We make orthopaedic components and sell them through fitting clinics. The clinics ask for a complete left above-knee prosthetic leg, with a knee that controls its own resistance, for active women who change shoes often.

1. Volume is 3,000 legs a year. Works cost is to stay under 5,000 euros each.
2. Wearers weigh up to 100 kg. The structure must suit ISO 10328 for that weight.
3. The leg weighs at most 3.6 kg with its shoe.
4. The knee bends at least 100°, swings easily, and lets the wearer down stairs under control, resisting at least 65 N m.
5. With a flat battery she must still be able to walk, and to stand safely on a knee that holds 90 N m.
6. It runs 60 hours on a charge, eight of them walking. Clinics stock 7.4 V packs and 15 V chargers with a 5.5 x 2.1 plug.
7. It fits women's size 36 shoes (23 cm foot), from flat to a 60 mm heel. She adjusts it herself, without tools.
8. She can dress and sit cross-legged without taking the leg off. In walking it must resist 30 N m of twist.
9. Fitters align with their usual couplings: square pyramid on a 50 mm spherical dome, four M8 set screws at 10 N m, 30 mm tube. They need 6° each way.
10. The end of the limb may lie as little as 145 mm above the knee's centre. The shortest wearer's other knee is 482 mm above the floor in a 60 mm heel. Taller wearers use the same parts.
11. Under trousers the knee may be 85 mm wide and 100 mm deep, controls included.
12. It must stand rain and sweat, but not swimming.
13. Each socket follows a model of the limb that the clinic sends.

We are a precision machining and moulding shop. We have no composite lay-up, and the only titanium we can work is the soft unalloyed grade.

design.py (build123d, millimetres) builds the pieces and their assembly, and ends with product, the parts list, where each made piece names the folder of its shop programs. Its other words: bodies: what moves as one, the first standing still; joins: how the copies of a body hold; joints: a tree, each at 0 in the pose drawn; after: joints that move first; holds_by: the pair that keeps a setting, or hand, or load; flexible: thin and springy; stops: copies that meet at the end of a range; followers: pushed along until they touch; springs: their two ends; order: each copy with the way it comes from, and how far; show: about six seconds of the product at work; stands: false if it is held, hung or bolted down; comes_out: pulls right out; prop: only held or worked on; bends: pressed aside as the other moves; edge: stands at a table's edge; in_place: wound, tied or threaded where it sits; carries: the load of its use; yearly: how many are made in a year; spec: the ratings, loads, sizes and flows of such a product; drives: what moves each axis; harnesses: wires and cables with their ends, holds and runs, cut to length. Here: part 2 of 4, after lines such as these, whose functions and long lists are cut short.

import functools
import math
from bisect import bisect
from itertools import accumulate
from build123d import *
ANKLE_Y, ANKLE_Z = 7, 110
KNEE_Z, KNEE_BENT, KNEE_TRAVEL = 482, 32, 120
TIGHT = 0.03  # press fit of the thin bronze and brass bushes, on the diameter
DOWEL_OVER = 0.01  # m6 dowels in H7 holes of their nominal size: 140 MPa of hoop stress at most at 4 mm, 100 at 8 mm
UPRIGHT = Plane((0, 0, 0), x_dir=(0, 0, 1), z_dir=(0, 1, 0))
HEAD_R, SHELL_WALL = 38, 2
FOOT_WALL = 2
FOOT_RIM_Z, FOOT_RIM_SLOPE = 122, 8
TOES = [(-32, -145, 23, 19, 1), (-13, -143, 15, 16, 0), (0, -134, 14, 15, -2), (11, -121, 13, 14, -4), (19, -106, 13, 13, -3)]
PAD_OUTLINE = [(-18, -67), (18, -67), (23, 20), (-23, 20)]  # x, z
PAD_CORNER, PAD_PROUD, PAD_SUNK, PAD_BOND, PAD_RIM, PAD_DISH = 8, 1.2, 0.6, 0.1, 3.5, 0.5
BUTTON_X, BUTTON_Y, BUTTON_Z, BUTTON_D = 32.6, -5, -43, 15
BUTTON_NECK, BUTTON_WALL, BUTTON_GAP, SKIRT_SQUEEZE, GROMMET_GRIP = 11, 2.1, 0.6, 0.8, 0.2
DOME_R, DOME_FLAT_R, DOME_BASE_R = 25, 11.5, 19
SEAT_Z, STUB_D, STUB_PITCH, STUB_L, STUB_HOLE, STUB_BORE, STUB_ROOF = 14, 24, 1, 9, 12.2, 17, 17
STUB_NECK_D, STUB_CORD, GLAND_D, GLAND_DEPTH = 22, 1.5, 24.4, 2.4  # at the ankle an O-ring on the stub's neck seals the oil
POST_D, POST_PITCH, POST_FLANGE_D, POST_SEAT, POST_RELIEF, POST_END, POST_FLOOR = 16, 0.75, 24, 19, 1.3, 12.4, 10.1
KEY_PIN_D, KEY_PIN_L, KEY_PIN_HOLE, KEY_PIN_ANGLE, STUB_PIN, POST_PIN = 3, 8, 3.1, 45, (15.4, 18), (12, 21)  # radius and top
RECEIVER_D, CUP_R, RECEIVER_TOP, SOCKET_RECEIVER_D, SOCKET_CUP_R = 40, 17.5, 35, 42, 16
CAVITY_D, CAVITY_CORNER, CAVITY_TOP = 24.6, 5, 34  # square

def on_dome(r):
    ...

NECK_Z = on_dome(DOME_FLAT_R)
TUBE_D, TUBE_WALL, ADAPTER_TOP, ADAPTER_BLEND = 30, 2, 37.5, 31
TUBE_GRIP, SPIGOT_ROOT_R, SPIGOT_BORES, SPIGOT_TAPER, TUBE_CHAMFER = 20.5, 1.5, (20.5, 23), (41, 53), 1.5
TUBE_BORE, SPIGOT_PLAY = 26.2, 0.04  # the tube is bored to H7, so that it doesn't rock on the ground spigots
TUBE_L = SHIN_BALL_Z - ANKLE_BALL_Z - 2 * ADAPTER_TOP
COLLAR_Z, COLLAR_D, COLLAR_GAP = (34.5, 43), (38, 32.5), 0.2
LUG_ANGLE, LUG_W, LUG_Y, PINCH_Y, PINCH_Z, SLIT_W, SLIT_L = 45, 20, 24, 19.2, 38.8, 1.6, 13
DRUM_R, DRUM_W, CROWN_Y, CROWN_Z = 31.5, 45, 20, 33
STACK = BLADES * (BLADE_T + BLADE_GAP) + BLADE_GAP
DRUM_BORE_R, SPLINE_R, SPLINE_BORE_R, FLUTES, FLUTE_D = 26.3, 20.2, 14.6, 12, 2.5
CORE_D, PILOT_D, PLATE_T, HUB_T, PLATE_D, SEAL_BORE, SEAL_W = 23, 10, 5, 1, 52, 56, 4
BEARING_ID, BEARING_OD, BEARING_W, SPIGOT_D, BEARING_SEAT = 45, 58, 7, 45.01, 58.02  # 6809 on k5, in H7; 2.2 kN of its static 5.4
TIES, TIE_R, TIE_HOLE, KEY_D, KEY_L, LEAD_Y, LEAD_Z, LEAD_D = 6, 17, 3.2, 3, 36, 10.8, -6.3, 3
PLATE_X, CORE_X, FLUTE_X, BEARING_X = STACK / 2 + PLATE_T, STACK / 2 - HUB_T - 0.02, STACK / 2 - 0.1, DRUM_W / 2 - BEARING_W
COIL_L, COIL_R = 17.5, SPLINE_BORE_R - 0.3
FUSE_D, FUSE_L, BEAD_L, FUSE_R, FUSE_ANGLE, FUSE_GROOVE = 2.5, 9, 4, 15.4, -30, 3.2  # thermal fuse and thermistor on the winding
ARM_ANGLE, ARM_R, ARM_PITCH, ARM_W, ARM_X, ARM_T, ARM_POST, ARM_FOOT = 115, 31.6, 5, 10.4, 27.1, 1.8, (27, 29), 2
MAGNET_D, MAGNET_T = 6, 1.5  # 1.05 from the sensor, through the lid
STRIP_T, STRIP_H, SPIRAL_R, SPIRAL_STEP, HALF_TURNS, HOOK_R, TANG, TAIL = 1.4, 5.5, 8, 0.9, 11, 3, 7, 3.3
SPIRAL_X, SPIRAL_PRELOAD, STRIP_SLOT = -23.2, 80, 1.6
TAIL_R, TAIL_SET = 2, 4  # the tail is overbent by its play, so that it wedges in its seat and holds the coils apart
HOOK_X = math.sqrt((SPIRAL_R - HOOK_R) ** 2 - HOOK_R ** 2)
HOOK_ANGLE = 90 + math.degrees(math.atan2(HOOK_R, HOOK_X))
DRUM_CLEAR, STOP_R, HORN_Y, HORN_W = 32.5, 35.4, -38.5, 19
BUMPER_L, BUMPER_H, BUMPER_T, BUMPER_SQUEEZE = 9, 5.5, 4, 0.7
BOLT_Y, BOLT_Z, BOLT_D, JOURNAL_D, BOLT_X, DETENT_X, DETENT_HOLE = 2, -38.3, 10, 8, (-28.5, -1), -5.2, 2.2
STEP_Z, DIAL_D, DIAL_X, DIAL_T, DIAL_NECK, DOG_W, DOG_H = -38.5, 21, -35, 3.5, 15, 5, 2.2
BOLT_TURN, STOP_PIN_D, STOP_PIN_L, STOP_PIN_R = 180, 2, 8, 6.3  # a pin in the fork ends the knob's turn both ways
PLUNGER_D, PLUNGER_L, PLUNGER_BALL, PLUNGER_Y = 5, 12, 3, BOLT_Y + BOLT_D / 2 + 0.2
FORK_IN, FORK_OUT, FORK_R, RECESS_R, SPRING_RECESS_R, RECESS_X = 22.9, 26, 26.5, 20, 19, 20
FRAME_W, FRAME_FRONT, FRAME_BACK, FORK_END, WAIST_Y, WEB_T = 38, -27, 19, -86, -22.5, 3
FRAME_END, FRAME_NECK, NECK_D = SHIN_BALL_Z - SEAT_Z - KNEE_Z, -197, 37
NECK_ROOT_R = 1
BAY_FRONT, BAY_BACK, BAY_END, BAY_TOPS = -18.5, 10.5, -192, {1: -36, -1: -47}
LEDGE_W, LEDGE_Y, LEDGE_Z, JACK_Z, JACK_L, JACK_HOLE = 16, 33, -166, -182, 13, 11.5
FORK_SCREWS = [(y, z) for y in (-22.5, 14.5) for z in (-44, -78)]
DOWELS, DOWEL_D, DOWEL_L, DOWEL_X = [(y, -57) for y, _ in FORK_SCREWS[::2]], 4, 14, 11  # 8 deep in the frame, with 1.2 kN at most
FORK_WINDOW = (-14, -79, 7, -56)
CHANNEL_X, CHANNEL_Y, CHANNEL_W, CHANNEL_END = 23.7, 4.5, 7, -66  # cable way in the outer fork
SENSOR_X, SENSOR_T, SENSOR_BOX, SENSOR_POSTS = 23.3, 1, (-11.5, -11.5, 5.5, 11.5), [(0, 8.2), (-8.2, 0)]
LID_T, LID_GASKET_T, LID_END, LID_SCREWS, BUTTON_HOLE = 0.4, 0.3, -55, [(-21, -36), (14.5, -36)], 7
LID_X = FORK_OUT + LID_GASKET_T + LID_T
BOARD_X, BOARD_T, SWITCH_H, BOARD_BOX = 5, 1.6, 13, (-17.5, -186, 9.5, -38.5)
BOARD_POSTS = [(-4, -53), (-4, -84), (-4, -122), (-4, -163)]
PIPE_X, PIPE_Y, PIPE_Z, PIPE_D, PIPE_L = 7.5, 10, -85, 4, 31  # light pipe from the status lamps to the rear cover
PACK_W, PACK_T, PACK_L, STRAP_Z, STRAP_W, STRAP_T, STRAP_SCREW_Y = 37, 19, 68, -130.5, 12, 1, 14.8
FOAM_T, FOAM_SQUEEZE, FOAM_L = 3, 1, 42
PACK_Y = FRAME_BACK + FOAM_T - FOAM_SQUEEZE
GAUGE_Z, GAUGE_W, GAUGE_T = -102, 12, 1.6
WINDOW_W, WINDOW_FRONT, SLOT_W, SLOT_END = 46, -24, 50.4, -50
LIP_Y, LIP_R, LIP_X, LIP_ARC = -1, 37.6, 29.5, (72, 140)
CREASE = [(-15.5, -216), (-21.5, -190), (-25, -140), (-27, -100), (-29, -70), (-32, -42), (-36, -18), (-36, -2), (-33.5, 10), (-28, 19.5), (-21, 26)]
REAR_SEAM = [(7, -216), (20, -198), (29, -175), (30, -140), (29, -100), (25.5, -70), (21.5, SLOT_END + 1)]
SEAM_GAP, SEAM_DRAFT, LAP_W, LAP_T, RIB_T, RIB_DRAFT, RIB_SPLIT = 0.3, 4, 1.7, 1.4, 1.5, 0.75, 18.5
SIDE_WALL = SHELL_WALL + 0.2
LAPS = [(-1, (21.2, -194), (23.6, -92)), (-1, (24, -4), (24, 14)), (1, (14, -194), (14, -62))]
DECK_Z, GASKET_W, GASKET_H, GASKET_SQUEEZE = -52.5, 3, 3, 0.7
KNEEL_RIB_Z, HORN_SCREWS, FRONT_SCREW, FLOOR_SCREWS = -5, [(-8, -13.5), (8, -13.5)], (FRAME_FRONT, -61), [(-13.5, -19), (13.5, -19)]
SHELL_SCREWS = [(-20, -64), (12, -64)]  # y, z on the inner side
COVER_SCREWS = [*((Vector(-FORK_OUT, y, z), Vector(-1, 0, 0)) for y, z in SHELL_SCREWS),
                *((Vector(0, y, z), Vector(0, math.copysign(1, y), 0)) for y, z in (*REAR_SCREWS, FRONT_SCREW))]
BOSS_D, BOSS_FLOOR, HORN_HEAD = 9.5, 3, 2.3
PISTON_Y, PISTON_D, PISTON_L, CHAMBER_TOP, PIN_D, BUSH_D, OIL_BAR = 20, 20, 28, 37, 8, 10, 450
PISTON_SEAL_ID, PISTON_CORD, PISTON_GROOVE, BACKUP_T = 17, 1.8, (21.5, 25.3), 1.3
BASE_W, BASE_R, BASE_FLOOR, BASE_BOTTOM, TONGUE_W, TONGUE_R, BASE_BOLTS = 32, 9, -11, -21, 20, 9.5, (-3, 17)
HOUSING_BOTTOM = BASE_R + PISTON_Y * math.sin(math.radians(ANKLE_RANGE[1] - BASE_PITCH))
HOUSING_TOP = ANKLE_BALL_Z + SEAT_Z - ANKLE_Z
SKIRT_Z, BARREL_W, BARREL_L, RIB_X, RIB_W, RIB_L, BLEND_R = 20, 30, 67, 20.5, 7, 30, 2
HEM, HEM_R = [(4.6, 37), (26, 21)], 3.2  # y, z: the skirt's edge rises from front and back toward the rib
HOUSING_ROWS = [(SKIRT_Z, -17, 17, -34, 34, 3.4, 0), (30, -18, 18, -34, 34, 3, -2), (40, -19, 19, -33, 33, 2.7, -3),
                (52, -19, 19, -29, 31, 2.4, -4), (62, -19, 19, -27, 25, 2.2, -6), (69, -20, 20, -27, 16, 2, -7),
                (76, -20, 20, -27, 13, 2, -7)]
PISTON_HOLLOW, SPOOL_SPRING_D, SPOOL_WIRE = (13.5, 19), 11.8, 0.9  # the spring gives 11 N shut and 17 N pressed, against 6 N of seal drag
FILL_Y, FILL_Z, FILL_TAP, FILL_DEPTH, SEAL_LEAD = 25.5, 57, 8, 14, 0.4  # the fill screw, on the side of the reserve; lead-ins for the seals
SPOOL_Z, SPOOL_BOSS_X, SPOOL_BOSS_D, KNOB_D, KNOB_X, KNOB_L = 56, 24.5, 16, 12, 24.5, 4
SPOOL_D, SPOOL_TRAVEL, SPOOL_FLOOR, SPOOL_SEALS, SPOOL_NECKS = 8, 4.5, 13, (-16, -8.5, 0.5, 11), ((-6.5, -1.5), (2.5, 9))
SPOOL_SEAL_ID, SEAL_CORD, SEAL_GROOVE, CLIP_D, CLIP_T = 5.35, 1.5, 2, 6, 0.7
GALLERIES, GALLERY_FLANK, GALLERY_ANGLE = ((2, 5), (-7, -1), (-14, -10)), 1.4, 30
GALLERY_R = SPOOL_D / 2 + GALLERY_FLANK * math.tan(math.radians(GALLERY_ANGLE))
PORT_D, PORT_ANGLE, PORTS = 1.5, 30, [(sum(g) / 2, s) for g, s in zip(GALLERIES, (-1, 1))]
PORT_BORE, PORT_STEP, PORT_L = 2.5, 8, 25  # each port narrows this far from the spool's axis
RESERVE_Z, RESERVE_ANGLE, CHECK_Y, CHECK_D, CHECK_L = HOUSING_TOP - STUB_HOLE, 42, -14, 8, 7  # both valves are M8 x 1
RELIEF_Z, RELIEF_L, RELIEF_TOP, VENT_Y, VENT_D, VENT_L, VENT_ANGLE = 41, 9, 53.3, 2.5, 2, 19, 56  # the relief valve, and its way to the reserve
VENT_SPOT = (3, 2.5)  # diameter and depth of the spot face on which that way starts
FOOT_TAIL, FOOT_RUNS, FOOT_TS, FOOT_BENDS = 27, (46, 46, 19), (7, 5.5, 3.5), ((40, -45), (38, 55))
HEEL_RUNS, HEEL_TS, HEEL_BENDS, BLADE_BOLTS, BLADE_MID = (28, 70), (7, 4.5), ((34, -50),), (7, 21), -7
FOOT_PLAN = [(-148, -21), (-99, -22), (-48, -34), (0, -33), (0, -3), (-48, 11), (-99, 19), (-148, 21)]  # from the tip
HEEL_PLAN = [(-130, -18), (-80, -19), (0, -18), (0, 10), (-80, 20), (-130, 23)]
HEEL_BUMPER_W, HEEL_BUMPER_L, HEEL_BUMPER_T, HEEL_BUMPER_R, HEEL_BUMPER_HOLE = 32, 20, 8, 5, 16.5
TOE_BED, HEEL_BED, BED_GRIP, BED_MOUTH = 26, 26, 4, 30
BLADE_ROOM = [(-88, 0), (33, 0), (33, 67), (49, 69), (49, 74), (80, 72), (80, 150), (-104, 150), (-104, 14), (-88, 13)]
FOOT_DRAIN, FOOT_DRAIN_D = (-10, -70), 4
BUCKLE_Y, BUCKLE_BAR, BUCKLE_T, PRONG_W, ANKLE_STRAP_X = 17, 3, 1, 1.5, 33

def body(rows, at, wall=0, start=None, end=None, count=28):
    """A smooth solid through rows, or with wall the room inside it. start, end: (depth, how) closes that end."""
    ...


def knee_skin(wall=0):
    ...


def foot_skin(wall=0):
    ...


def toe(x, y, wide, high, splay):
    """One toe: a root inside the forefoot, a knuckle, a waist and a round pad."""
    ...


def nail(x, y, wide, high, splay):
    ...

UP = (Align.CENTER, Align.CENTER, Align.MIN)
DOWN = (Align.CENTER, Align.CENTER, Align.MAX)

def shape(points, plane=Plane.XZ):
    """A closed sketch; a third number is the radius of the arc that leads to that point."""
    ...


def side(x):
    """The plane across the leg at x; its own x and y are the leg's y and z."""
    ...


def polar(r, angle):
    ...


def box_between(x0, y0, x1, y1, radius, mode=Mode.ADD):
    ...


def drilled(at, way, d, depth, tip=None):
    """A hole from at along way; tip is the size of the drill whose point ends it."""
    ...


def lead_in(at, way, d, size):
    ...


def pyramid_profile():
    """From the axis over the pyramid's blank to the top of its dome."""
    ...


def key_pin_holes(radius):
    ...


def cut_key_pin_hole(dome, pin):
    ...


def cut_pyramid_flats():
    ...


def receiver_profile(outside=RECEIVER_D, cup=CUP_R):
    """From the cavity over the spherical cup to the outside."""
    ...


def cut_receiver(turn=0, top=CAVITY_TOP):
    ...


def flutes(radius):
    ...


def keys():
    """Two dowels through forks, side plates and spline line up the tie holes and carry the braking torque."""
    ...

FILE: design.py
def make_inner_spline():  # the tie screws load it along the ring, not toward its thin sides
    with BuildPart() as part:
        with BuildSketch():
            Circle(SPLINE_R)
            Circle(SPLINE_BORE_R, mode=Mode.SUBTRACT)
            with flutes(SPLINE_R):
                Circle(FLUTE_D / 2, mode=Mode.SUBTRACT)
            with PolarLocations(TIE_R, TIES):
                Circle(TIE_HOLE / 2, mode=Mode.SUBTRACT)
            with keys():
                Circle(KEY_D / 2 + 0.01, mode=Mode.SUBTRACT)
            with Locations(polar(FUSE_R, FUSE_ANGLE)):
                Circle(FUSE_GROOVE / 2, mode=Mode.SUBTRACT)
        extrude(amount=STACK / 2, both=True)
    return part.part


def make_core():
    with BuildPart() as part:
        Cylinder(PILOT_D / 2 - 0.02, 2 * RECESS_X - 1)
        chamfer(part.edges().filter_by(GeomType.CIRCLE), 0.5)
        Cylinder(CORE_D / 2, 2 * CORE_X)
    return part.part


def make_coil():
    with BuildPart() as part:
        Cylinder(COIL_R, COIL_L)
        Hole(CORE_D / 2 + 0.03)
        for length, end in ((FUSE_L, -1), (BEAD_L, 1)):
            with Locations((*polar(FUSE_R, FUSE_ANGLE), end * (COIL_L - length - 3) / 2)):
                Cylinder(FUSE_D / 2, length)
    return part.part


def make_side_plate():  # its ground and hard-chromed rim is the seal's track
    r, hub, bore = PLATE_D / 2, SPLINE_BORE_R - 0.05, PILOT_D / 2
    with BuildPart() as part:
        revolve(shape([(bore, -HUB_T), (hub, -HUB_T), (hub, 0), (r, 0), (r, PLATE_T - 1.2), (r - 0.4, PLATE_T), (bore, PLATE_T)]), Axis.Z)
        with PolarLocations(TIE_R, TIES):
            Hole(TIE_HOLE / 2)
        with keys():
            Hole(KEY_D / 2 + 0.01)
        with Locations((LEAD_Y, LEAD_Z)):
            Hole(LEAD_D / 2)
    return part.part


def drum_arm(s):
    """An arm from the drum's end round the fork's rim to the axis; z runs along the knee axis."""
    with BuildPart() as part:
        with BuildSketch(Plane.XY.offset(s * ARM_X)):
            Circle(ARM_W / 2)
            Rectangle(ARM_POST[1], ARM_W, align=(Align.MIN, Align.CENTER))
        extrude(amount=s * ARM_T)
        with BuildSketch(Plane.XY.offset(s * DRUM_W / 2)) as foot:
            with Locations((ARM_POST[0], 0)):
                Rectangle(ARM_R + 2.5 - ARM_POST[0], ARM_W, align=(Align.MIN, Align.CENTER))
            fillet(foot.vertices().group_by(Axis.X)[-1], 2.5)
        extrude(amount=s * (ARM_X - DRUM_W / 2))
        with Locations(Plane((ARM_R, 0, s * (DRUM_W / 2 + ARM_FOOT)), x_dir=(1, 0, 0), z_dir=(0, 0, s))):
            with Locations((ARM_POST[1] - ARM_R, 0)):
                Box(ARM_W, ARM_W, ARM_W, align=(Align.MIN, Align.CENTER, Align.MIN), mode=Mode.SUBTRACT)
            with GridLocations(0, ARM_PITCH, 1, 2):
                CounterSinkHole(1.1, 2.25, counter_sink_angle=90)
    return part.part


def make_sensor_arm():
    with BuildPart() as part:
        add(drum_arm(1))
        drilled((0, 0, ARM_X), (0, 0, 1), MAGNET_D + 0.1, ARM_T)
    return part.part


def make_spring_arm():
    hub_x = -SPIRAL_X - STRIP_H / 2
    with BuildPart() as part:
        add(drum_arm(-1))
        with Locations((0, 0, -hub_x)):
            Cylinder(HOOK_X, ARM_X - hub_x, align=DOWN)
            Box(3 * HOOK_X, STRIP_SLOT, STRIP_H, rotation=(0, 0, KNEE_BENT - HOOK_ANGLE - ARM_ANGLE), align=DOWN, mode=Mode.SUBTRACT)
    return part.part


def spiral_path():
    with BuildLine() as path:
        run = Line((HOOK_X - TANG, 0), (HOOK_X, 0))
        run = JernArc(run @ 1, run % 1, HOOK_R, HOOK_ANGLE)
        for k in range(HALF_TURNS):
            run = JernArc(run @ 1, run % 1, SPIRAL_R + k * SPIRAL_STEP, 180)
        run = JernArc(run @ 1, run % 1, TAIL_R, -90)
        Line(run @ 1, run @ 1 + (run % 1) * TAIL)
    return path.wire()


def make_assist_spring():  # packed in grease; 0.8 N m straight, 2 N m fully bent, with 1350 MPa in its hooks
    with BuildPart() as part:
        with BuildSketch(side(HOOK_X - TANG)):
            Rectangle(STRIP_T, STRIP_H)
        sweep(path=spiral_path())
    return part.part


# ---------------------------------------------------------------- shin
def roof(back, drop=0):
    """From under the drum back to y = back, over the slope on which the crown lands."""
    lean = math.radians(KNEE_TRAVEL)
    height = lambda y: (y * math.cos(lean) - CROWN_Y) / math.sin(lean) - drop
    return [(0, -DRUM_CLEAR), ((CROWN_Y + (drop - DRUM_CLEAR) * math.sin(lean)) / math.cos(lean), -DRUM_CLEAR), (back, height(back))]


def fork_outline():
    with BuildSketch() as plate:
        Circle(FORK_R)
        Polygon((-FORK_R, 0), (FRAME_FRONT - 1, -DRUM_CLEAR), (FRAME_FRONT - 1, FORK_END), (FRAME_BACK + 1, FORK_END), (FRAME_BACK + 1, 0), align=None)
        fillet([v for v in plate.vertices() if abs(math.hypot(v.X, v.Y) - FORK_R) < 1e-3 and v.Y < -5], 3.2)
        fillet(plate.vertices().group_by(Axis.Y)[0], 6)
    return plate.sketch


def cable_way(mode=Mode.ADD):
    box_between(CHANNEL_Y - CHANNEL_W / 2, CHANNEL_END, CHANNEL_Y + CHANNEL_W / 2, -10, 3.2, mode)


def fork(s, recess):
    """The side fork at s = 1 (outer) or -1 (inner), with its bearing spigot and recess."""
    seat = SPIGOT_D / 2
    with BuildPart() as part:
        with BuildSketch(side(s * FORK_OUT)):
            add(fork_outline())
        extrude(amount=s * (FRAME_W / 2 - FORK_OUT))
        with BuildSketch(side(s * FORK_IN)):
            Polygon((-50, -DRUM_CLEAR), *roof(50, 0.5)[1:], (50, 50), (-50, 50), align=None)
        extrude(amount=-s * FORK_IN, mode=Mode.SUBTRACT)
        spigot = [(PLATE_X, 0), (PLATE_X, seat - 0.5), (PLATE_X + 0.5, seat), (DRUM_W / 2, seat), (DRUM_W / 2, seat + 1.5),
                  (FORK_IN, seat + 1.5), (FORK_IN, 0)]
        revolve(shape([(s * x, r) for x, r in spigot], Plane.XY), Axis.X)
        drilled((s * RECESS_X, 0, 0), (s, 0, 0), 2 * recess, FORK_OUT)
        with Locations(*[Plane((s * FORK_OUT, y, z), z_dir=(s, 0, 0)) for y, z in FORK_SCREWS]):
            CounterSinkHole(2.15, 4.5, counter_sink_angle=90)
        with BuildSketch(side(0)):
            Circle(PILOT_D / 2)
            with keys():
                Circle(KEY_D / 2 + 0.01)
            with Locations(*DOWELS):
                Circle((DOWEL_D + DOWEL_OVER) / 2 + 0.01)
            with Locations(*LID_SCREWS):
                Circle(1)
            box_between(*FORK_WINDOW, 5.5)
        extrude(amount=s * FORK_OUT, mode=Mode.SUBTRACT)
    return part.part


def make_outer_fork():
    with BuildPart() as part:
        add(fork(1, RECESS_R))
        with BuildSketch(side(RECESS_X)):
            with Locations(*SENSOR_POSTS):
                Circle(2.3)
        extrude(amount=SENSOR_X - RECESS_X)
        with BuildSketch(side(0)):
            with PolarLocations(TIE_R, TIES):
                Circle(TIE_HOLE / 2)
        extrude(amount=FORK_OUT, mode=Mode.SUBTRACT)
        with BuildSketch(side(CHANNEL_X)):
            cable_way()
        extrude(amount=FORK_OUT, mode=Mode.SUBTRACT)
        for (y, z), d in (((LEAD_Y, LEAD_Z), LEAD_D), ((BUTTON_Y, BUTTON_Z), BUTTON_HOLE), *((p, 2) for p in SENSOR_POSTS)):
            drilled((0, y, z), (1, 0, 0), d, FORK_OUT)
    return part.part


def make_inner_fork():
    with BuildPart() as part:
        add(fork(-1, SPRING_RECESS_R))
        with BuildSketch(side(0)):
            with PolarLocations(TIE_R, TIES):
                Circle(1.5)
            with Locations(*SHELL_SCREWS):
                Circle(1.5)
            with Locations((BOLT_Y, BOLT_Z)):
                Circle(JOURNAL_D / 2)
            with Locations((BOLT_Y + STOP_PIN_R, BOLT_Z)):
                Circle(STOP_PIN_D / 2 + 0.01)
        extrude(amount=-FORK_OUT, mode=Mode.SUBTRACT)
        with BuildSketch(side(-RECESS_X)):  # seat of the spring's tail
            with Locations((TAIL_R, -RECESS_R)):
                SlotOverall(6.4, STRIP_SLOT, rotation=90)
        extrude(amount=-FORK_OUT, mode=Mode.SUBTRACT)
    return part.part


def lid(s, gasket=False):
    """The lid of the fork at s, or its gasket, which leaves the recess and the cable way free."""
    holes = [((BUTTON_Y, BUTTON_Z), BUTTON_HOLE)] if s > 0 else [((0, 0), 2 * HOOK_X + 0.6), ((BOLT_Y, BOLT_Z), DIAL_NECK + 1)]
    with BuildPart() as part:
        with BuildSketch():
            add(fork_outline())
            split(bisect_by=Plane.XZ.offset(-LID_END), keep=Keep.BOTTOM)
            for at, d in (*holes, *((p, 2.2) for p in LID_SCREWS)):
                with Locations(at):
                    Circle(d / 2, mode=Mode.SUBTRACT)
            if gasket:
                Circle(RECESS_R, mode=Mode.SUBTRACT)
                if s > 0:
                    cable_way(Mode.SUBTRACT)
        extrude(amount=LID_GASKET_T if gasket else LID_T)
    return part.part


def make_sensor_lid():
    return lid(1)


def make_spring_lid():
    return lid(-1)


def make_sensor_gasket():  # closed-cell acrylic foam, adhesive on both faces
    return lid(1, gasket=True)


def make_spring_gasket():  # the same
    return lid(-1, gasket=True)


def make_bumper():
    with BuildPart() as part:
        with BuildSketch():
            RectangleRounded(BUMPER_L, BUMPER_H, 1)
        extrude(amount=BUMPER_T, taper=2)
    return part.part


def lock_shaft_blank():
    r, journal, (end, tip), shoulder = BOLT_D / 2 - 0.025, JOURNAL_D / 2 - 0.025, BOLT_X, 0.1 - FRAME_W / 2
    with BuildPart() as part:
        revolve(shape([(0, end), (journal - 0.3, end), (journal, end + 0.3), (journal, shoulder), (r, shoulder), (r, tip), (0, tip)]), Axis.Z)
    return part.part


def make_lock_shaft():  # 100 N m on the tooth is 2.7 kN, in double shear between frame and fork
    with BuildPart() as part:
        add(lock_shaft_blank())
        with Locations((0, 0, -FRAME_W / 2)):
            Box(2 * BOLT_D, BOLT_D, (FRAME_W - HORN_W) / 2, align=(Align.CENTER, Align.MIN, Align.MIN), mode=Mode.SUBTRACT)
        with Locations((0, 0, BOLT_X[0])), GridLocations(DOG_W + JOURNAL_D, 0, 2, 1):
            Box(JOURNAL_D, JOURNAL_D, DOG_H, align=UP, mode=Mode.SUBTRACT)
        drilled((0, 0, BOLT_X[0]), (0, 0, 1), 3, 7.5, 2.5)
        drilled((-BOLT_D, 0, DETENT_X), (1, 0, 0), DETENT_HOLE, 2 * BOLT_D)
    return part.part


def make_lock_knob():
    with BuildPart() as part:
        with BuildSketch(Plane.XY.offset(DIAL_X)):
            Circle(DIAL_NECK / 2)
        extrude(amount=BOLT_X[0] + DOG_H - 0.2 - DIAL_X, taper=1)
        with BuildSketch(Plane.XY.offset(DIAL_X)):
            Circle(DIAL_D / 2)
            with PolarLocations(DIAL_D / 2 + 1.5, 7, 130, 320):  # finger notches, which leave a broad pointer
                Circle(2.8, mode=Mode.SUBTRACT)
        extrude(amount=-DIAL_T, taper=1)
        with Locations((0, 0, BOLT_X[0])):
            Box(DOG_W + 0.3, DIAL_D, DOG_H, align=UP, mode=Mode.SUBTRACT)
        with BuildSketch(Plane.XY.offset(BOLT_X[0] - 0.4)):  # the stop pin's way
            with Locations((0, STOP_PIN_D / 2)):
                Rectangle(DIAL_D, DIAL_D, align=(Align.CENTER, Align.MAX))
            Circle(STOP_PIN_R - STOP_PIN_D / 2 - 0.3, mode=Mode.SUBTRACT)
        extrude(amount=DOG_H + 0.4, mode=Mode.SUBTRACT)
        for pin in screw_seats([(Vector(0, 0, BOLT_X[0]), Vector(0, 0, -1))]):
            add(pin, mode=Mode.SUBTRACT)
    return part.part


def frame_outline():
    profile = [(-DRUM_CLEAR, 0, DRUM_CLEAR), (HORN_Y, 0), (HORN_Y, -17), (-34, -38), (FRAME_FRONT, -46), (FRAME_FRONT, FORK_END),
               (WAIST_Y, FORK_END - 9), (WAIST_Y, FRAME_NECK), (FRAME_BACK + 3, FRAME_NECK), (LEDGE_Y, JACK_Z - 7), (LEDGE_Y, LEDGE_Z),
               (FRAME_BACK, LEDGE_Z), *roof(FRAME_BACK)[::-1]]
    with BuildSketch() as plate:
        add(shape(profile, Plane.XY))
        for corner in ((FRAME_FRONT, -46), (WAIST_Y, FORK_END - 9), (FRAME_BACK, LEDGE_Z)):
            fillet(plate.vertices().sort_by_distance(corner)[0], 5.5)
    return plate.sketch


def make_shin_frame():
    neck = NECK_D / 2
    with BuildPart() as part:
        revolve(shape([(0, FRAME_END), (neck, FRAME_END), (neck, FRAME_NECK - NECK_ROOT_R), (neck + NECK_ROOT_R, FRAME_NECK, NECK_ROOT_R),
                       (0, FRAME_NECK)]), Axis.Z)
        Box(FRAME_W, 2 * NECK_D, -FRAME_END, align=DOWN, mode=Mode.INTERSECT)
        extrude(side(0) * frame_outline(), FRAME_W / 2, both=True)
        for s, step in ((-1, STEP_Z), (1, BUMPER_SQUEEZE - BUMPER_T)):
            with BuildSketch(side(s * HORN_W / 2)):  # the tooth's way, the bumper's seat
                box_between(-50, step, 50, 10, 1)
            extrude(amount=s * FRAME_W, mode=Mode.SUBTRACT)
            with BuildSketch(side(s * WEB_T / 2)) as bay:
                box_between(BAY_FRONT, BAY_END, BAY_BACK + 4, FORK_END, 5.5)
                box_between(BAY_FRONT, FORK_END - 20, BAY_BACK, BAY_TOPS[s], 5.5)
                with Locations((BAY_BACK + 9, STRAP_Z)):
                    Circle(9, mode=Mode.SUBTRACT)
                fillet([v for v in bay.vertices() if 1 < abs(v.Y - STRAP_Z) < 9], 5.5)
            extrude(amount=s * FRAME_W, mode=Mode.SUBTRACT)
            with BuildSketch(side(s * LEDGE_W / 2)):
                box_between(FRAME_BACK, FRAME_END, LEDGE_Y + 5, LEDGE_Z + 10, 1)
            extrude(amount=s * FRAME_W, mode=Mode.SUBTRACT)
            for y, z in FORK_SCREWS:
                drilled((s * FRAME_W / 2, y, z), (-s, 0, 0), 4, 12, 3.3)
            drilled((s * FRAME_W / 2, STRAP_SCREW_Y, STRAP_Z), (-s, 0, 0), 3, 9.5, 2.5)
        with BuildSketch(side(0)):  # the upper window leaves all load to the gauged walls
            box_between(BAY_FRONT + 1, GAUGE_Z - 10, BAY_BACK + 3, GAUGE_Z + 12, 5.5)
            box_between(BAY_FRONT, BAY_END, BAY_BACK + 4, LEDGE_Z - 5, 5.5)
        extrude(amount=WEB_T, both=True, mode=Mode.SUBTRACT)
        with BuildSketch(side(WEB_T / 2)):
            with Locations(*BOARD_POSTS):
                Circle(2.5)
        extrude(amount=BOARD_X - WEB_T / 2)
        for y, z in BOARD_POSTS:
            drilled((BOARD_X, y, z), (-1, 0, 0), 2, 10)
        for y, z in DOWELS:
            drilled((FRAME_W / 2, y, z), (-1, 0, 0), DOWEL_D, FRAME_W)
        for at, way in COVER_SCREWS[2:]:
            drilled(at, -way, 3, 9.5, 2.5)
        for x, z in HORN_SCREWS:
            drilled((x, HORN_Y, z), (0, 1, 0), 2, 5.5, 1.6)
        for x, y in FLOOR_SCREWS:
            drilled((x, y, FRAME_NECK), (0, 0, 1), 3, 7, 2.5)
        drilled((BOLT_X[1] + 0.1, BOLT_Y, BOLT_Z), (-1, 0, 0), BOLT_D, FRAME_W)
        drilled((DETENT_X, BOLT_Y, BOLT_Z), (0, 1, 0), PLUNGER_D, FRAME_BACK)
        drilled((0, LEDGE_Y, JACK_Z), (0, -1, 0), 8, 24)
        drilled((PIPE_X, FRAME_BACK, PIPE_Z), (0, -1, 0), PIPE_D + 0.6, FRAME_BACK)
        drilled((0, 0, FRAME_END), (0, 0, 1), STUB_D, STUB_HOLE)
        cut_key_pin_hole(KNEE.inverse() * SHIN_DOME, STUB_PIN)
    return part.part


def make_deck_gasket():  # closed-cell foam, drawn tight over the forks' corners
    with BuildPart() as part:
        with BuildSketch() as ring:
            with Locations((0, (FRAME_FRONT + FRAME_BACK) / 2)):
                RectangleRounded(2 * (LID_X + GASKET_W), FRAME_BACK - FRAME_FRONT + 2 + 2 * GASKET_W, GASKET_W + 1)
                Rectangle(FRAME_W, FRAME_BACK - FRAME_FRONT, mode=Mode.SUBTRACT)
                with GridLocations(LID_X + FRAME_W / 2, 0, 2, 1):
                    Rectangle(LID_X - FRAME_W / 2, FRAME_BACK - FRAME_FRONT + 2, mode=Mode.SUBTRACT)
            fillet([v for v in ring.vertices() if math.isclose(abs(v.X), LID_X)], 1)
        extrude(amount=GASKET_H)
    return part.part


def make_battery_strap():
    x, back, end = FRAME_W / 2 + STRAP_T, PACK_Y + PACK_T + STRAP_T, STRAP_SCREW_Y - 4.5
    with BuildPart() as part:
        with BuildSketch():
            box_between(-x, -back, x, back, PACK_T / 2 + STRAP_T)
            offset(amount=-STRAP_T, mode=Mode.SUBTRACT)
            split(bisect_by=Plane.XZ.offset(-end), keep=Keep.BOTTOM)
        extrude(amount=STRAP_W / 2, both=True)
        drilled((-x, STRAP_SCREW_Y, 0), (1, 0, 0), 3.4, 2 * x)
    return part.part

def make_battery_pad():
    with BuildPart() as part:
        with BuildSketch():
            RectangleRounded(PACK_W - PACK_T, FOAM_L, 2)
        extrude(amount=FOAM_T)
    return part.part


def circuit_board(box, thickness, posts):
    with BuildPart() as part:
        with BuildSketch():
            box_between(*box, 1)
            with Locations(*posts):
                Circle(1.1, mode=Mode.SUBTRACT)
        extrude(amount=thickness)
    return part.part


def make_main_board():
    return circuit_board(BOARD_BOX, BOARD_T, BOARD_POSTS)


def make_sensor_board():
    return circuit_board(SENSOR_BOX, SENSOR_T, SENSOR_POSTS)


# ---------------------------------------------------------------- knee covers
def tapered(at, way, d, length, draft=1.5):
    """A boss or a core pin that widens along way."""
    return Solid.make_cone(d / 2, d / 2 + length * math.tan(math.radians(draft)), length, Plane(at, z_dir=way))


def screw_seats(screws):
    return [pin for at, way in screws for pin in (tapered(at, way, 3.4, BOSS_FLOOR), tapered(at + way * BOSS_FLOOR, way, 6.4, 16))]


def past_seam(end, shift=0, draft=SEAM_DRAFT):
    """All that lies ahead of the crease (-1) or behind the rear seam (1), which is moved that way by shift."""
    line, lean, sections = CREASE if end < 0 else REAR_SEAM, math.tan(math.radians(draft)), []
    for x in (-50, 0, 50):
        inward = (abs(x) - LIP_X) * lean
        points = [Vector(x, y + end * (shift - inward), z + end * inward - shift * (end > 0)) for y, z in line]
        (_, _, low), (_, y, z) = points[0], points[-1]
        corners = [(x, y, 70), (x, -80, 70)] if end < 0 else [(x, 80, z + 4)]
        sections.append(Wire([Edge.make_spline(points), *Wire.make_polygon([points[-1], *corners, (x, 80 * end, low - 30), points[0] - (0, 0, 30), points[0]], close=False).edges()]))
    return Solid.make_loft(sections, ruled=True)


def level_rib(z, root, tip, across, plane):
    """A drafted rib at height z that runs from root to tip along the plane's x, and across to each side."""
    half = RIB_T / 2 - abs(root - tip) * math.tan(math.radians(RIB_DRAFT)) / 2
    with BuildPart() as part:
        extrude(shape([(tip, z - half), (tip, z + half), (root, z + RIB_T - half), (root, z - RIB_T + half)], plane), across, both=True)
    return part.part


def end_ribs(end):
    """The front (-1) or rear (1) cover's share of the deck, and of the floor round the frame's neck, which drains at its corners."""
    deck = (FRAME_FRONT if end < 0 else FRAME_BACK) + end * (1 + GASKET_W - GASKET_SQUEEZE)
    with BuildPart() as part:
        add(level_rib(DECK_Z, 42 * end, deck, LID_X, side(0)))
        add(level_rib(FRAME_NECK - BOSS_FLOOR / 2, 36 * end, 12 * end, LID_X, side(0)))
        if end < 0:
            for x, y in FLOOR_SCREWS:  # slotted pads
                with BuildSketch(Plane.XY.offset(FRAME_NECK)):
                    Polygon((x - 4.5, y - 14), (x + 4.5, y - 14), (x + 4, y + 1.8), (x - 4, y + 1.8), align=None)
                extrude(amount=-BOSS_FLOOR)
                extrude(shape([(x - 1.7, y), (x + 1.7, y, -1.7), (x + 2, y + 10), (x - 2, y + 10)], Plane.XY.offset(FRAME_NECK)), 5, both=True, mode=Mode.SUBTRACT)
        drilled((0, 0, FRAME_END), (0, 0, 1), NECK_D + 0.6, 20)
        extrude(shape([(-RIB_SPLIT, 10 * end), (RIB_SPLIT, 10 * end), (RIB_SPLIT + 1, 50 * end), (-RIB_SPLIT - 1, 50 * end)], Plane.XY), 220,
                dir=(0, 0, -1), mode=Mode.INTERSECT)
    return part.part.solids()


def lip(s, wall=0):
    """The rim that runs along the drum's window on top of a side cover, or with wall its hollow."""
    top, flank, foot = LIP_R - wall, LIP_X - wall, LIP_R - 11
    crest = [(WINDOW_W / 2, top - 0.1), (SLOT_W / 2, top)] if not wall else [(WINDOW_W / 2 - 1, top)]
    section = [(crest[0][0], foot), *crest, (flank - 2, top - 0.3), (flank, top - 2.2, 2.2), (flank + 0.5, foot)]
    with BuildPart() as part:
        revolve(Pos(0, LIP_Y) * Rot(LIP_ARC[0], 0, 0) * shape([(s * x, r, *(s * arc for arc in more)) for x, r, *more in section], Plane.XY),
                Axis((0, LIP_Y, 0), (1, 0, 0)), LIP_ARC[1] - LIP_ARC[0])
        if not wall:
            split(bisect_by=Plane.XZ.offset(-WINDOW_FRONT - SEAM_GAP), keep=Keep.BOTTOM)
    return part.part


def drum_slot():
    return Solid.make_box(SLOT_W, 160, 110, Plane((-SLOT_W / 2, -80, SLOT_END - 1)))


@functools.cache
def side_cover_forms(s):
    """The outer (1) or inner (-1) cover's outside, the room inside it, and its holes."""
    with BuildPart() as outside:
        add(knee_skin())
        split(bisect_by=side(s * (RIB_SPLIT - 2)), keep=Keep.TOP if s > 0 else Keep.BOTTOM)
        for waste in (*(past_seam(end) - knee_skin(SIDE_WALL + 0.06) for end in (-1, 1)), drum_slot()):
            add(waste, mode=Mode.SUBTRACT)
        add(lip(s))
    with BuildPart() as laps:
        for end, (x0, low), (x1, high) in LAPS:
            with BuildPart() as band:
                extrude(shape([(s * x0, low + 1), (s * 40, low), (s * 40, high), (s * x1, high - 1)]), 60, both=True)
                add(past_seam(end, -LAP_W), mode=Mode.INTERSECT)
                add(past_seam(end, LAP_W, -1), mode=Mode.SUBTRACT)
        add(knee_skin(SIDE_WALL + LAP_T), mode=Mode.SUBTRACT)
    way = Vector(s, 0, 0)
    if s > 0:
        seat = Vector(BUTTON_X, BUTTON_Y, BUTTON_Z)
        bosses = [tapered(seat - way * BUTTON_WALL, way, BUTTON_D + 1.5, 5)]
        holes = [tapered(seat - way * BUTTON_WALL, way, BUTTON_NECK, BUTTON_WALL), tapered(seat, way, BUTTON_D + 0.4, 5)]
    else:
        bosses = [tapered(at, way, BOSS_D, 10) for at, _ in COVER_SCREWS[:2]]
        holes = screw_seats(COVER_SCREWS[:2])
        outside.part -= tapered((-FORK_OUT, BOLT_Y, BOLT_Z), way, DIAL_NECK + 0.8, 12)
    with BuildPart() as room:
        add(knee_skin(SIDE_WALL))
        split(bisect_by=side(s * (RIB_SPLIT - 3)), keep=Keep.TOP if s > 0 else Keep.BOTTOM)
        add(lip(s, SHELL_WALL))
        for feature in (laps.part, level_rib(DECK_Z, s * 36, s * (LID_X + GASKET_W - GASKET_SQUEEZE), 40, Plane.XZ),
                        level_rib(FRAME_NECK - BOSS_FLOOR / 2, s * 30, s * (RIB_SPLIT + 1), 40, Plane.XZ) - past_seam(-1, -1) - past_seam(1, -1), *bosses):
            add(feature, mode=Mode.SUBTRACT)
    return outside.part, room.part, holes


@functools.cache
def end_cover_forms(end):
    """The front (-1) or rear (1) cover's outside, the ribs and bosses in it, and its holes."""
    way, screws = Vector(0, end, 0), COVER_SCREWS[2:4] if end > 0 else COVER_SCREWS[4:]
    bosses, holes = [tapered(at, way, BOSS_D, 20) for at, _ in screws], screw_seats(screws)
    with BuildPart() as outside:
        add(knee_skin())
        add(end_zone(end), mode=Mode.INTERSECT)
        if end < 0:
            with BuildPart(mode=Mode.SUBTRACT):  # the pad's recess
                extrude(pad_outline(0.3), 40)
                add(knee_skin(PAD_SUNK), mode=Mode.SUBTRACT)
    if end < 0:  # rib and bosses bear kneeling; the pad hides the screws
        bosses.append(level_rib(KNEEL_RIB_Z, HORN_Y - 4, HORN_Y, RIB_SPLIT, side(0)))
        for x, z in HORN_SCREWS:
            bosses.append(tapered((x, HORN_Y, z), way, 7, 4))
            holes += [tapered((x, HORN_Y, z), way, 2.2, 5), tapered((x, HORN_Y - HORN_HEAD + 1.25, z), way, 2, 2.5, 45)]
    else:
        bosses.append(tapered((0, PACK_Y + PACK_T / 2, STRAP_Z + PACK_L / 2 + 2), way, 3, 14, 1))  # this peg keeps the pack down on its ledge
        for at, d in ((Vector(0, LEDGE_Y + 0.3, JACK_Z), JACK_HOLE), (Vector(PIPE_X, PIPE_Y + PIPE_L - 10, PIPE_Z), PIPE_D + 0.1)):
            bosses.append(tapered(at, way, d + 3, 16))
            holes.append(tapered(at, way, d, 16, 0.6))
    return outside.part, [feature & knee_skin(SHELL_WALL - 0.6) for feature in (*end_ribs(end), *bosses)], holes


def end_zone(end):
    """The room that the front (-1) or rear (1) cover's skin may take."""
    with BuildPart() as part:
        add(past_seam(end, SEAM_GAP))
        if end < 0:
            with Locations((0, WINDOW_FRONT)):
                Box(120, 40, 80, align=(Align.CENTER, Align.MIN, Align.MIN), mode=Mode.SUBTRACT)
    return part.part


def end_cover(end):
    outside, features, holes = end_cover_forms(end)
    with BuildPart() as part:
        add(outside)
        add(knee_skin(SHELL_WALL), mode=Mode.SUBTRACT)
        add(features)
        for hole in holes:
            add(hole, mode=Mode.SUBTRACT)
    return part.part


def side_cover(s):
    outside, room, holes = side_cover_forms(s)
    with BuildPart() as part:
        add(outside)
        for hollow in (room, *holes):
            add(hollow, mode=Mode.SUBTRACT)
    return part.part


def make_front_cover():
    return end_cover(-1)


def make_rear_cover():
    return end_cover(1)


def make_outer_cover():
    return side_cover(1)


def make_inner_cover():
    return side_cover(-1)


def pad_outline(gap=0):
    with BuildSketch(Plane.XZ.offset(20)) as sketch:
        Polygon(*PAD_OUTLINE, align=None)
        fillet(sketch.vertices(), PAD_CORNER)
        if gap:
            offset(amount=gap)
    return sketch.sketch


def pad_form():
    """The pad's outside: a dished face inside a raised rim."""
    with BuildPart() as dish:
        extrude(pad_outline(-PAD_RIM), 40)
        add(knee_skin(PAD_DISH - PAD_PROUD), mode=Mode.SUBTRACT)
    with BuildPart() as part:
        extrude(pad_outline(), 40)
        add(knee_skin(-PAD_PROUD), mode=Mode.INTERSECT)
        add(dish.part, mode=Mode.SUBTRACT)
    return part.part


def make_knee_pad():
    with BuildPart() as part:
        add(pad_form())
        add(knee_skin(PAD_SUNK - PAD_BOND), mode=Mode.SUBTRACT)
    return part.part


def make_side_button():
    """A grommet with a barb, whose head is a membrane that carries the stem, and whose skirt seals on the lid."""
    r, neck, stem = BUTTON_D / 2, BUTTON_NECK / 2, BOARD_X + BOARD_T + SWITCH_H + BUTTON_GAP - BUTTON_X
    skirt = LID_X - SKIRT_SQUEEZE - BUTTON_X + BUTTON_WALL
    barb = [(neck - 1.2, skirt), (neck - 0.2, skirt), (neck - 0.2, -1.2), (neck + 0.7, -0.3), (neck + 0.7, GROMMET_GRIP), (neck + GROMMET_GRIP, GROMMET_GRIP)]
    with BuildPart() as part:
        revolve(shape([(0, stem), (2.1, stem), (2.5, 0.6), (neck - 1.2, 0.6), *((a, z - BUTTON_WALL) for a, z in barb),
                       (neck + GROMMET_GRIP, 0), (r, 0), (r, 1.4), (r - 2, 2.2, -4), (r - 2.8, 1.7), (r - 3.4, 1.7), (2, 2.3, -8), (0, 2.3)]), Axis.Z)
    return part.part


# ---------------------------------------------------------------- pylon
def pyramid_blank():
    r, neck, end, start, bore = STUB_D / 2, STUB_NECK_D / 2, SEAT_Z - STUB_L, SEAT_Z - GLAND_DEPTH, STUB_BORE / 2
    with BuildPart() as part:
        revolve(shape([*pyramid_profile(), (DOME_BASE_R, on_dome(DOME_BASE_R), DOME_R), (DOME_BASE_R, SEAT_Z), (neck, SEAT_Z), (neck, start),
                       (r, start), (r, end + 0.7), (r - 0.7, end), (bore, end), (bore, STUB_ROOF), (0, STUB_ROOF)]), Axis.Z)
    return part.part


def make_pyramid():
    with BuildPart() as part:
        add(pyramid_blank())
        cut_pyramid_flats()
        with key_pin_holes(STUB_PIN[0]):
            Cylinder(KEY_PIN_HOLE / 2, DOME_R, align=UP, mode=Mode.SUBTRACT)
    return part.part


def pyramid_post_blank():
    r, flange, start = POST_D / 2, POST_FLANGE_D / 2, POST_SEAT - POST_RELIEF
    with BuildPart() as part:
        revolve(shape([*pyramid_profile(), (flange, NECK_Z - 0.5), (flange, POST_SEAT), (r - 0.55, POST_SEAT), (r - 0.55, start), (r, start),
                       (r, POST_END + 0.5), (r - 0.5, POST_END), (0, POST_END)]), Axis.Z)
    return part.part


def make_pyramid_post():
    with BuildPart() as part:
        add(pyramid_post_blank())
        cut_pyramid_flats()
        with key_pin_holes(POST_PIN[0]):
            Cylinder(KEY_PIN_HOLE / 2, DOME_R, align=UP, mode=Mode.SUBTRACT)
    return part.part


def tube_adapter_blank(stock=0):
    spigot, top, (root, mouth) = (TUBE_BORE - SPIGOT_PLAY) / 2 + stock, ADAPTER_TOP + TUBE_GRIP, (d / 2 for d in SPIGOT_BORES)
    with BuildPart() as part:
        revolve(shape([*receiver_profile(), (RECEIVER_D / 2, ADAPTER_BLEND), (TUBE_D / 2 + 0.5, ADAPTER_TOP), (spigot + SPIGOT_ROOT_R, ADAPTER_TOP),
                       (spigot, ADAPTER_TOP + SPIGOT_ROOT_R, SPIGOT_ROOT_R), (spigot, top - 0.8), (spigot - 0.4, top), (mouth, top),
                       (mouth, SPIGOT_TAPER[1]), (root, SPIGOT_TAPER[0]), (root, RECEIVER_TOP + 1), (CAVITY_D / 2, CAVITY_TOP)]), Axis.Z)
    return part.part


def make_tube_adapter():
    with BuildPart() as part:
        add(tube_adapter_blank())
        cut_receiver()
    return part.part


def make_pylon():
    with BuildPart() as part:
        Cylinder(TUBE_D / 2, TUBE_L, align=UP)
        Hole(TUBE_BORE / 2)
        for z, way in ((0, 1), (TUBE_L, -1)):
            lead_in((0, 0, z), (0, 0, way), TUBE_BORE, TUBE_CHAMFER)
        with BuildSketch(Plane.XZ):
            SlotOverall(2 * SLIT_L, SLIT_W, rotation=90)
        extrude(amount=-TUBE_D, mode=Mode.SUBTRACT)
    return part.part


def collar_bore():
    """The collar's inside, from its top down: it grips the tube, and stands clear of the adapter's cone."""
    (low, high), bore = COLLAR_Z, TUBE_D / 2 + 0.02
    cone = lambda z: TUBE_D / 2 + 0.5 + COLLAR_GAP + (ADAPTER_TOP - z) * (RECEIVER_D - TUBE_D - 1) / 2 / (ADAPTER_TOP - ADAPTER_BLEND)
    return [(bore + 0.3, high), (bore, high - 0.3), (bore, ADAPTER_TOP + 1), (cone(low), low)]


def tube_clamp_form():
    (low, high), (foot, top) = COLLAR_Z, COLLAR_D
    with BuildPart() as part:
        with Locations((0, 0, low)):
            Cone(foot / 2, top / 2, high - low, align=UP)
        with BuildSketch(Plane.XY.offset(low)):
            box_between(-LUG_W / 2, 0, LUG_W / 2, LUG_Y, 0.5)
        extrude(amount=high - low)
    return part.part


def make_tube_clamp():
    with BuildPart() as part:
        add(tube_clamp_form())
        revolve(shape([*collar_bore(), *((0, z) for z in COLLAR_Z)]), Axis.Z, mode=Mode.SUBTRACT)
        Box(SLIT_W, LUG_Y, COLLAR_Z[1], align=(Align.CENTER, Align.MIN, Align.MIN), mode=Mode.SUBTRACT)
        drilled((0, PINCH_Y, PINCH_Z), (1, 0, 0), 5.5, LUG_W)
        drilled((0, PINCH_Y, PINCH_Z), (-1, 0, 0), 5, LUG_W)
    return part.part


# ---------------------------------------------------------------- ankle
@functools.cache
def ankle_form():
    """The housing's sculpted body, with the button's bosses and their ribs."""
    with BuildPart() as part:
        add(body(HOUSING_ROWS, UPRIGHT, count=20))
        for s in (-1, 1):
            with Locations(Plane((s * 12, 0, SPOOL_Z), z_dir=(s, 0, 0))):
                Cone(14, SPOOL_BOSS_D / 2, SPOOL_BOSS_X - 12, align=UP)
            fillet(part.edges(Select.NEW), BLEND_R)
        with BuildSketch(side(0)):
            with Locations((0, SPOOL_Z - 17)):
                SlotOverall(RIB_L, RIB_W, rotation=90)
        extrude(amount=RIB_X, both=True)
        fillet(part.edges(Select.NEW), 0.8)
    return part.part


def port_way(s):
    """From the spool down into the front (-1) or rear (1) chamber."""
    return Vector(0, 0, -1).rotate(Axis.X, s * PORT_ANGLE)


def reserve_port():
    """Where the port leaves the last gallery, and its way up to the reserve."""
    return Vector(sum(GALLERIES[2]) / 2, 0, SPOOL_Z + SPOOL_D / 2), Vector(0, 0, 1).rotate(Axis.Y, RESERVE_ANGLE)


def relief_vent():
    """Where the way from the relief valve enters the reserve, and its direction from there."""
    return Vector(0, VENT_Y, RESERVE_Z), Vector(0, 0, -1).rotate(Axis.X, VENT_ANGLE)


def under_hem():
    """What is cut from the skirt's flank ahead of the rib and behind it."""
    with BuildSketch() as sketch:
        Polygon(*HEM[::-1], (HEM[0][0], TONGUE_R), (HEM[1][0], TONGUE_R), align=None)
        fillet(sketch.vertices(), HEM_R)
        mirror(about=Plane.YZ)
    return sketch.sketch


def ankle_blank():
    with BuildPart() as part:
        add(ankle_form())
        with BuildSketch(Plane.XY.offset(HOUSING_BOTTOM)):
            RectangleRounded(BARREL_W, BARREL_L, BARREL_L / 2 - PISTON_Y)
        extrude(amount=SKIRT_Z - HOUSING_BOTTOM)
        with BuildSketch(side(0)):
            Circle(TONGUE_R)
            Rectangle(2 * TONGUE_R, SKIRT_Z, align=(Align.CENTER, Align.MIN))
        extrude(amount=TONGUE_W / 2, both=True)
        split(bisect_by=Plane.XY.offset(HOUSING_TOP), keep=Keep.BOTTOM)
    return part.part


def make_ankle_housing():
    with BuildPart() as part:
        add(ankle_blank())
        for x, s in PORTS:
            drilled((0, s * PISTON_Y, 0), (0, 0, 1), PISTON_D, CHAMBER_TOP, PISTON_D)
            lead_in((0, s * PISTON_Y, HOUSING_BOTTOM), (0, 0, 1), PISTON_D, SEAL_LEAD)
            drilled(Vector(x, 0, SPOOL_Z) + port_way(s) * PORT_L, -port_way(s), PORT_BORE, PORT_L - PORT_STEP, PORT_BORE)
            drilled((x, 0, SPOOL_Z), port_way(s), PORT_D, PORT_L)
        lead_in((SPOOL_FLOOR, 0, SPOOL_Z), (-1, 0, 0), SPOOL_D, SEAL_LEAD)
        drilled((-SPOOL_BOSS_X, 0, SPOOL_Z), (1, 0, 0), SPOOL_D, 2 * SPOOL_BOSS_X)
        for x0, x1 in GALLERIES:
            gallery = [(x0, 0), (x0, SPOOL_D / 2), (x0 + GALLERY_FLANK, GALLERY_R), (x1 - GALLERY_FLANK, GALLERY_R), (x1, SPOOL_D / 2), (x1, 0)]
            revolve(shape(gallery, Plane.XY.offset(SPOOL_Z)), Axis((0, 0, SPOOL_Z), (1, 0, 0)), mode=Mode.SUBTRACT)
        drilled((SPOOL_FLOOR, 0, SPOOL_Z), (1, 0, 0), KNOB_D + 0.4, SPOOL_BOSS_X)
        drilled((-TONGUE_W, 0, 0), (1, 0, 0), BUSH_D, 2 * TONGUE_W)
        drilled((0, -ANKLE_Y, HOUSING_TOP), (0, 0, -1), STUB_D, STUB_HOLE)
        start, way = reserve_port()
        drilled(start - way, way, PORT_D, 10)
        drilled((0, CHECK_Y, RESERVE_Z), (0, 0, -1), CHECK_D, CHECK_L + 3.5, CHECK_D - 1)
        drilled((0, CHECK_Y, RESERVE_Z), (0, 0, -1), 3, RESERVE_Z - CHAMBER_TOP)
        drilled((0, -ANKLE_Y, HOUSING_TOP), (0, 0, -1), GLAND_D, GLAND_DEPTH)
        lead_in((0, -ANKLE_Y, HOUSING_TOP), (0, 0, -1), GLAND_D, SEAL_LEAD)
        cut_key_pin_hole(ANKLE.inverse() * ANKLE_DOME, STUB_PIN)
        drilled((0, PISTON_Y, CHAMBER_TOP), (0, 0, 1), CHECK_D, RELIEF_TOP - CHAMBER_TOP)
        start, way = relief_vent()
        drilled(start, way, VENT_D, VENT_L)
        drilled(start + way * VENT_SPOT[1], -way, VENT_SPOT[0], 2 * VENT_SPOT[1])
        drilled((0, FILL_Y, FILL_Z), (0, 1, 0), 9, 10)
        drilled((0, FILL_Y, FILL_Z), (0, -1, 0), 4, FILL_TAP)
        drilled((0, FILL_Y, FILL_Z), (0, -1, 0), 3.3, FILL_DEPTH, 3.3)
        for s in (-1, 1):
            extrude(side(s * BARREL_W / 2) * under_hem(), RIB_X, dir=(s, 0, 0), mode=Mode.SUBTRACT)
    return part.part


def make_ankle_base():
    with BuildPart() as part:
        with BuildSketch(side(0)) as cheek:
            with Locations((0, (BASE_R + BASE_BOTTOM) / 2)):
                Rectangle(2 * (PISTON_Y + BASE_R), BASE_R - BASE_BOTTOM)
            fillet(cheek.vertices().group_by(Axis.Y)[-1], BASE_R)
            fillet(cheek.vertices().group_by(Axis.Y)[0], 3)
        extrude(amount=BASE_W / 2, both=True)
        with Locations((0, 0, BASE_FLOOR)):
            Box(TONGUE_W + 0.2, 100, 30, align=UP, mode=Mode.SUBTRACT)
        for y in (-PISTON_Y, 0, PISTON_Y):
            drilled((-BASE_W / 2, y, 0), (1, 0, 0), PIN_D, BASE_W)
        for y in BASE_BOLTS:
            drilled((0, y, BASE_BOTTOM), (0, 0, 1), 8, BASE_FLOOR - BASE_BOTTOM)
    return part.part


def make_ankle_bush():
    r, bore, half = (BUSH_D + TIGHT) / 2, PIN_D / 2 + 0.025, TONGUE_W / 2
    with BuildPart() as part:
        revolve(shape([(bore, -half), (r, -half), (r, half - 0.6), (r - 0.3, half), (bore, half)]), Axis.Z)
    return part.part


def make_piston():
    r, root, (low, high) = PISTON_D / 2 - 0.02, PISTON_SEAL_ID / 2, PISTON_GROOVE
    with BuildPart() as part:
        revolve(shape([(0, 0), (r, 0), (r, low), (root, low), (root, high), (r, high), (r, PISTON_L - 1), (r - 0.5, PISTON_L), (0, PISTON_L)]), Axis.Z)
        drilled((0, 0, PISTON_L), (0, 0, -1), *PISTON_HOLLOW, PISTON_HOLLOW[0])
    return part.part


SPOOL_GROOVES = [(-SPOOL_BOSS_X - CLIP_T - 0.1, -SPOOL_BOSS_X, CLIP_D), *((*neck, SPOOL_SEAL_ID) for neck in SPOOL_NECKS),
                 *((x - SEAL_GROOVE / 2, x + SEAL_GROOVE / 2, SPOOL_SEAL_ID) for x in SPOOL_SEALS)]  # from, to, diameter


def make_spool():
    r, knob, end, stop = SPOOL_D / 2 - 0.025, KNOB_D / 2, -SPOOL_BOSS_X - 2.5, SPOOL_FLOOR + SPOOL_TRAVEL
    with BuildPart() as part:
        revolve(shape([(0, end + 2), (1.15, end), (r - 0.4, end), (r, end + 0.6), (r, stop), (4.5, stop), (4.5, KNOB_X), (knob, KNOB_X),
                       (knob, KNOB_X + KNOB_L - 1.5), (knob - 1.5, KNOB_X + KNOB_L, -1.5), (0, KNOB_X + KNOB_L)]), Axis.Z)
        for z0, z1, d in SPOOL_GROOVES:
            revolve(shape([(d / 2, z0), (knob, z0), (knob, z1), (d / 2, z1)]), Axis.Z, mode=Mode.SUBTRACT)
    return part.part


# ---------------------------------------------------------------- foot
def blade_stations(runs, bends):
    """Where each straight of a blade starts, on its top face; the blade runs along x."""
    places = [Location()]
    for run, (radius, angle) in zip(runs, bends):
        centre = math.copysign(radius, angle)
        places.append(places[-1] * Pos(run, 0, centre) * Rot(0, -angle, 0) * Pos(0, 0, -centre))
    return places


def leaf(runs, thicknesses, bends):
    """A wide strip whose plies drop off in the bends."""
    with BuildPart() as part:
        with BuildSketch(Plane.XZ):
            with BuildLine():
                faces = [[Line(*(tuple((p * Pos(x, 0, -t * under)).position)[::2] for x in (0, run)))
                          for p, run, t in zip(blade_stations(runs, bends), runs, thicknesses)] for under in (0, 1)]
                for a, b in (pair for lines in faces for pair in zip(lines, lines[1:])):
                    Spline(a @ 1, b @ 0, tangents=(a % 1, b % 0))
                Line(faces[0][0] @ 0, faces[1][0] @ 0)
                Line(faces[0][-1] @ 1, faces[1][-1] @ 1)
            make_face()
        extrude(amount=50, both=True)
    return part.part


def plan(corners):
    with BuildSketch() as sketch:
        Polygon(*corners, align=None)
        fillet(sketch.vertices(), 10)
    return sketch.sketch


def make_foot_blade():
    _, slope, toe_end = blade_stations(FOOT_RUNS, FOOT_BENDS)
    with BuildPart() as part:
        add(leaf(FOOT_RUNS, FOOT_TS, FOOT_BENDS))
        extrude(toe_end * Pos(FOOT_RUNS[-1], 0) * plan(FOOT_PLAN), 100, both=True, mode=Mode.INTERSECT)
        with Locations(*[(FOOT_TAIL - y, 0) for y in BASE_BOLTS]):
            Cylinder(4.2, 20, mode=Mode.SUBTRACT)
        with Locations(*[slope * Pos(FOOT_RUNS[1] - x, BLADE_MID) for x in BLADE_BOLTS]):
            Cylinder(3.2, 20, mode=Mode.SUBTRACT)
    return part.part


def make_heel_blade():
    with BuildPart() as part:
        add(leaf(HEEL_RUNS, HEEL_TS, HEEL_BENDS))
        extrude(blade_stations(HEEL_RUNS, HEEL_BENDS)[-1] * Pos(HEEL_RUNS[-1], 0) * plan(HEEL_PLAN), 100, both=True, mode=Mode.INTERSECT)
        with Locations(*[(x, 0) for x in BLADE_BOLTS]):
            Cylinder(3.2, 20, mode=Mode.SUBTRACT)
    return part.part


def make_heel_bumper():  # polyurethane of 95 Shore A
    with BuildPart() as part:
        with BuildSketch():
            RectangleRounded(HEEL_BUMPER_W, HEEL_BUMPER_L, HEEL_BUMPER_R)
            Circle(HEEL_BUMPER_HOLE / 2, mode=Mode.SUBTRACT)
        extrude(amount=HEEL_BUMPER_T, taper=1)
    return part.part


FOOT_RIM = Plane(Pos(0, 0, FOOT_RIM_Z) * Rot(FOOT_RIM_SLOPE, 0, 0))
BUCKLE = FOOT_RIM.location * Pos(0, BUCKLE_Y, 1.5) * side(ANKLE_STRAP_X).location


@functools.cache
def foot_form():
    with BuildPart() as part:
        add(foot_skin())
        for sizes in TOES:
            add(toe(*sizes))
            add(nail(*sizes))
        split(bisect_by=FOOT_RIM, keep=Keep.BOTTOM)
    return part.part


def blade_bed(tip, bed, corners, thickness):
    """The pocket that grips a blade's tip."""
    mouth = (bed - BED_GRIP) * math.tan(math.radians(BED_MOUTH))
    with BuildPart() as pocket:
        extrude(shape([(-bed, -thickness), (1, -thickness), (1, 0), (-BED_GRIP, 0), (-bed, mouth)]), 70, both=True)
        extrude(plan(corners), 40, both=True, mode=Mode.INTERSECT)
    return tip * pocket.part


@functools.cache
def foot_room():
    """The shell's inside, down to the blades' beds."""
    with BuildPart() as part:
        extrude(shape(BLADE_ROOM, side(0)), 60, both=True)
        add(foot_skin(FOOT_WALL), mode=Mode.INTERSECT)
        add(blade_bed(TOE_TIP, TOE_BED, FOOT_PLAN, FOOT_TS[-1]))
        add(blade_bed(HEEL_TIP, HEEL_BED, HEEL_PLAN, HEEL_TS[-1]))
    return part.part


def make_foot_shell():  # firm silicone of 70 Shore A, in one piece that slips on and off the blades
    with BuildPart() as part:
        add(foot_form())
        add(foot_room(), mode=Mode.SUBTRACT)
        drilled((*FOOT_DRAIN, 0), (0, 0, 1), FOOT_DRAIN_D, 16)
    return part.part
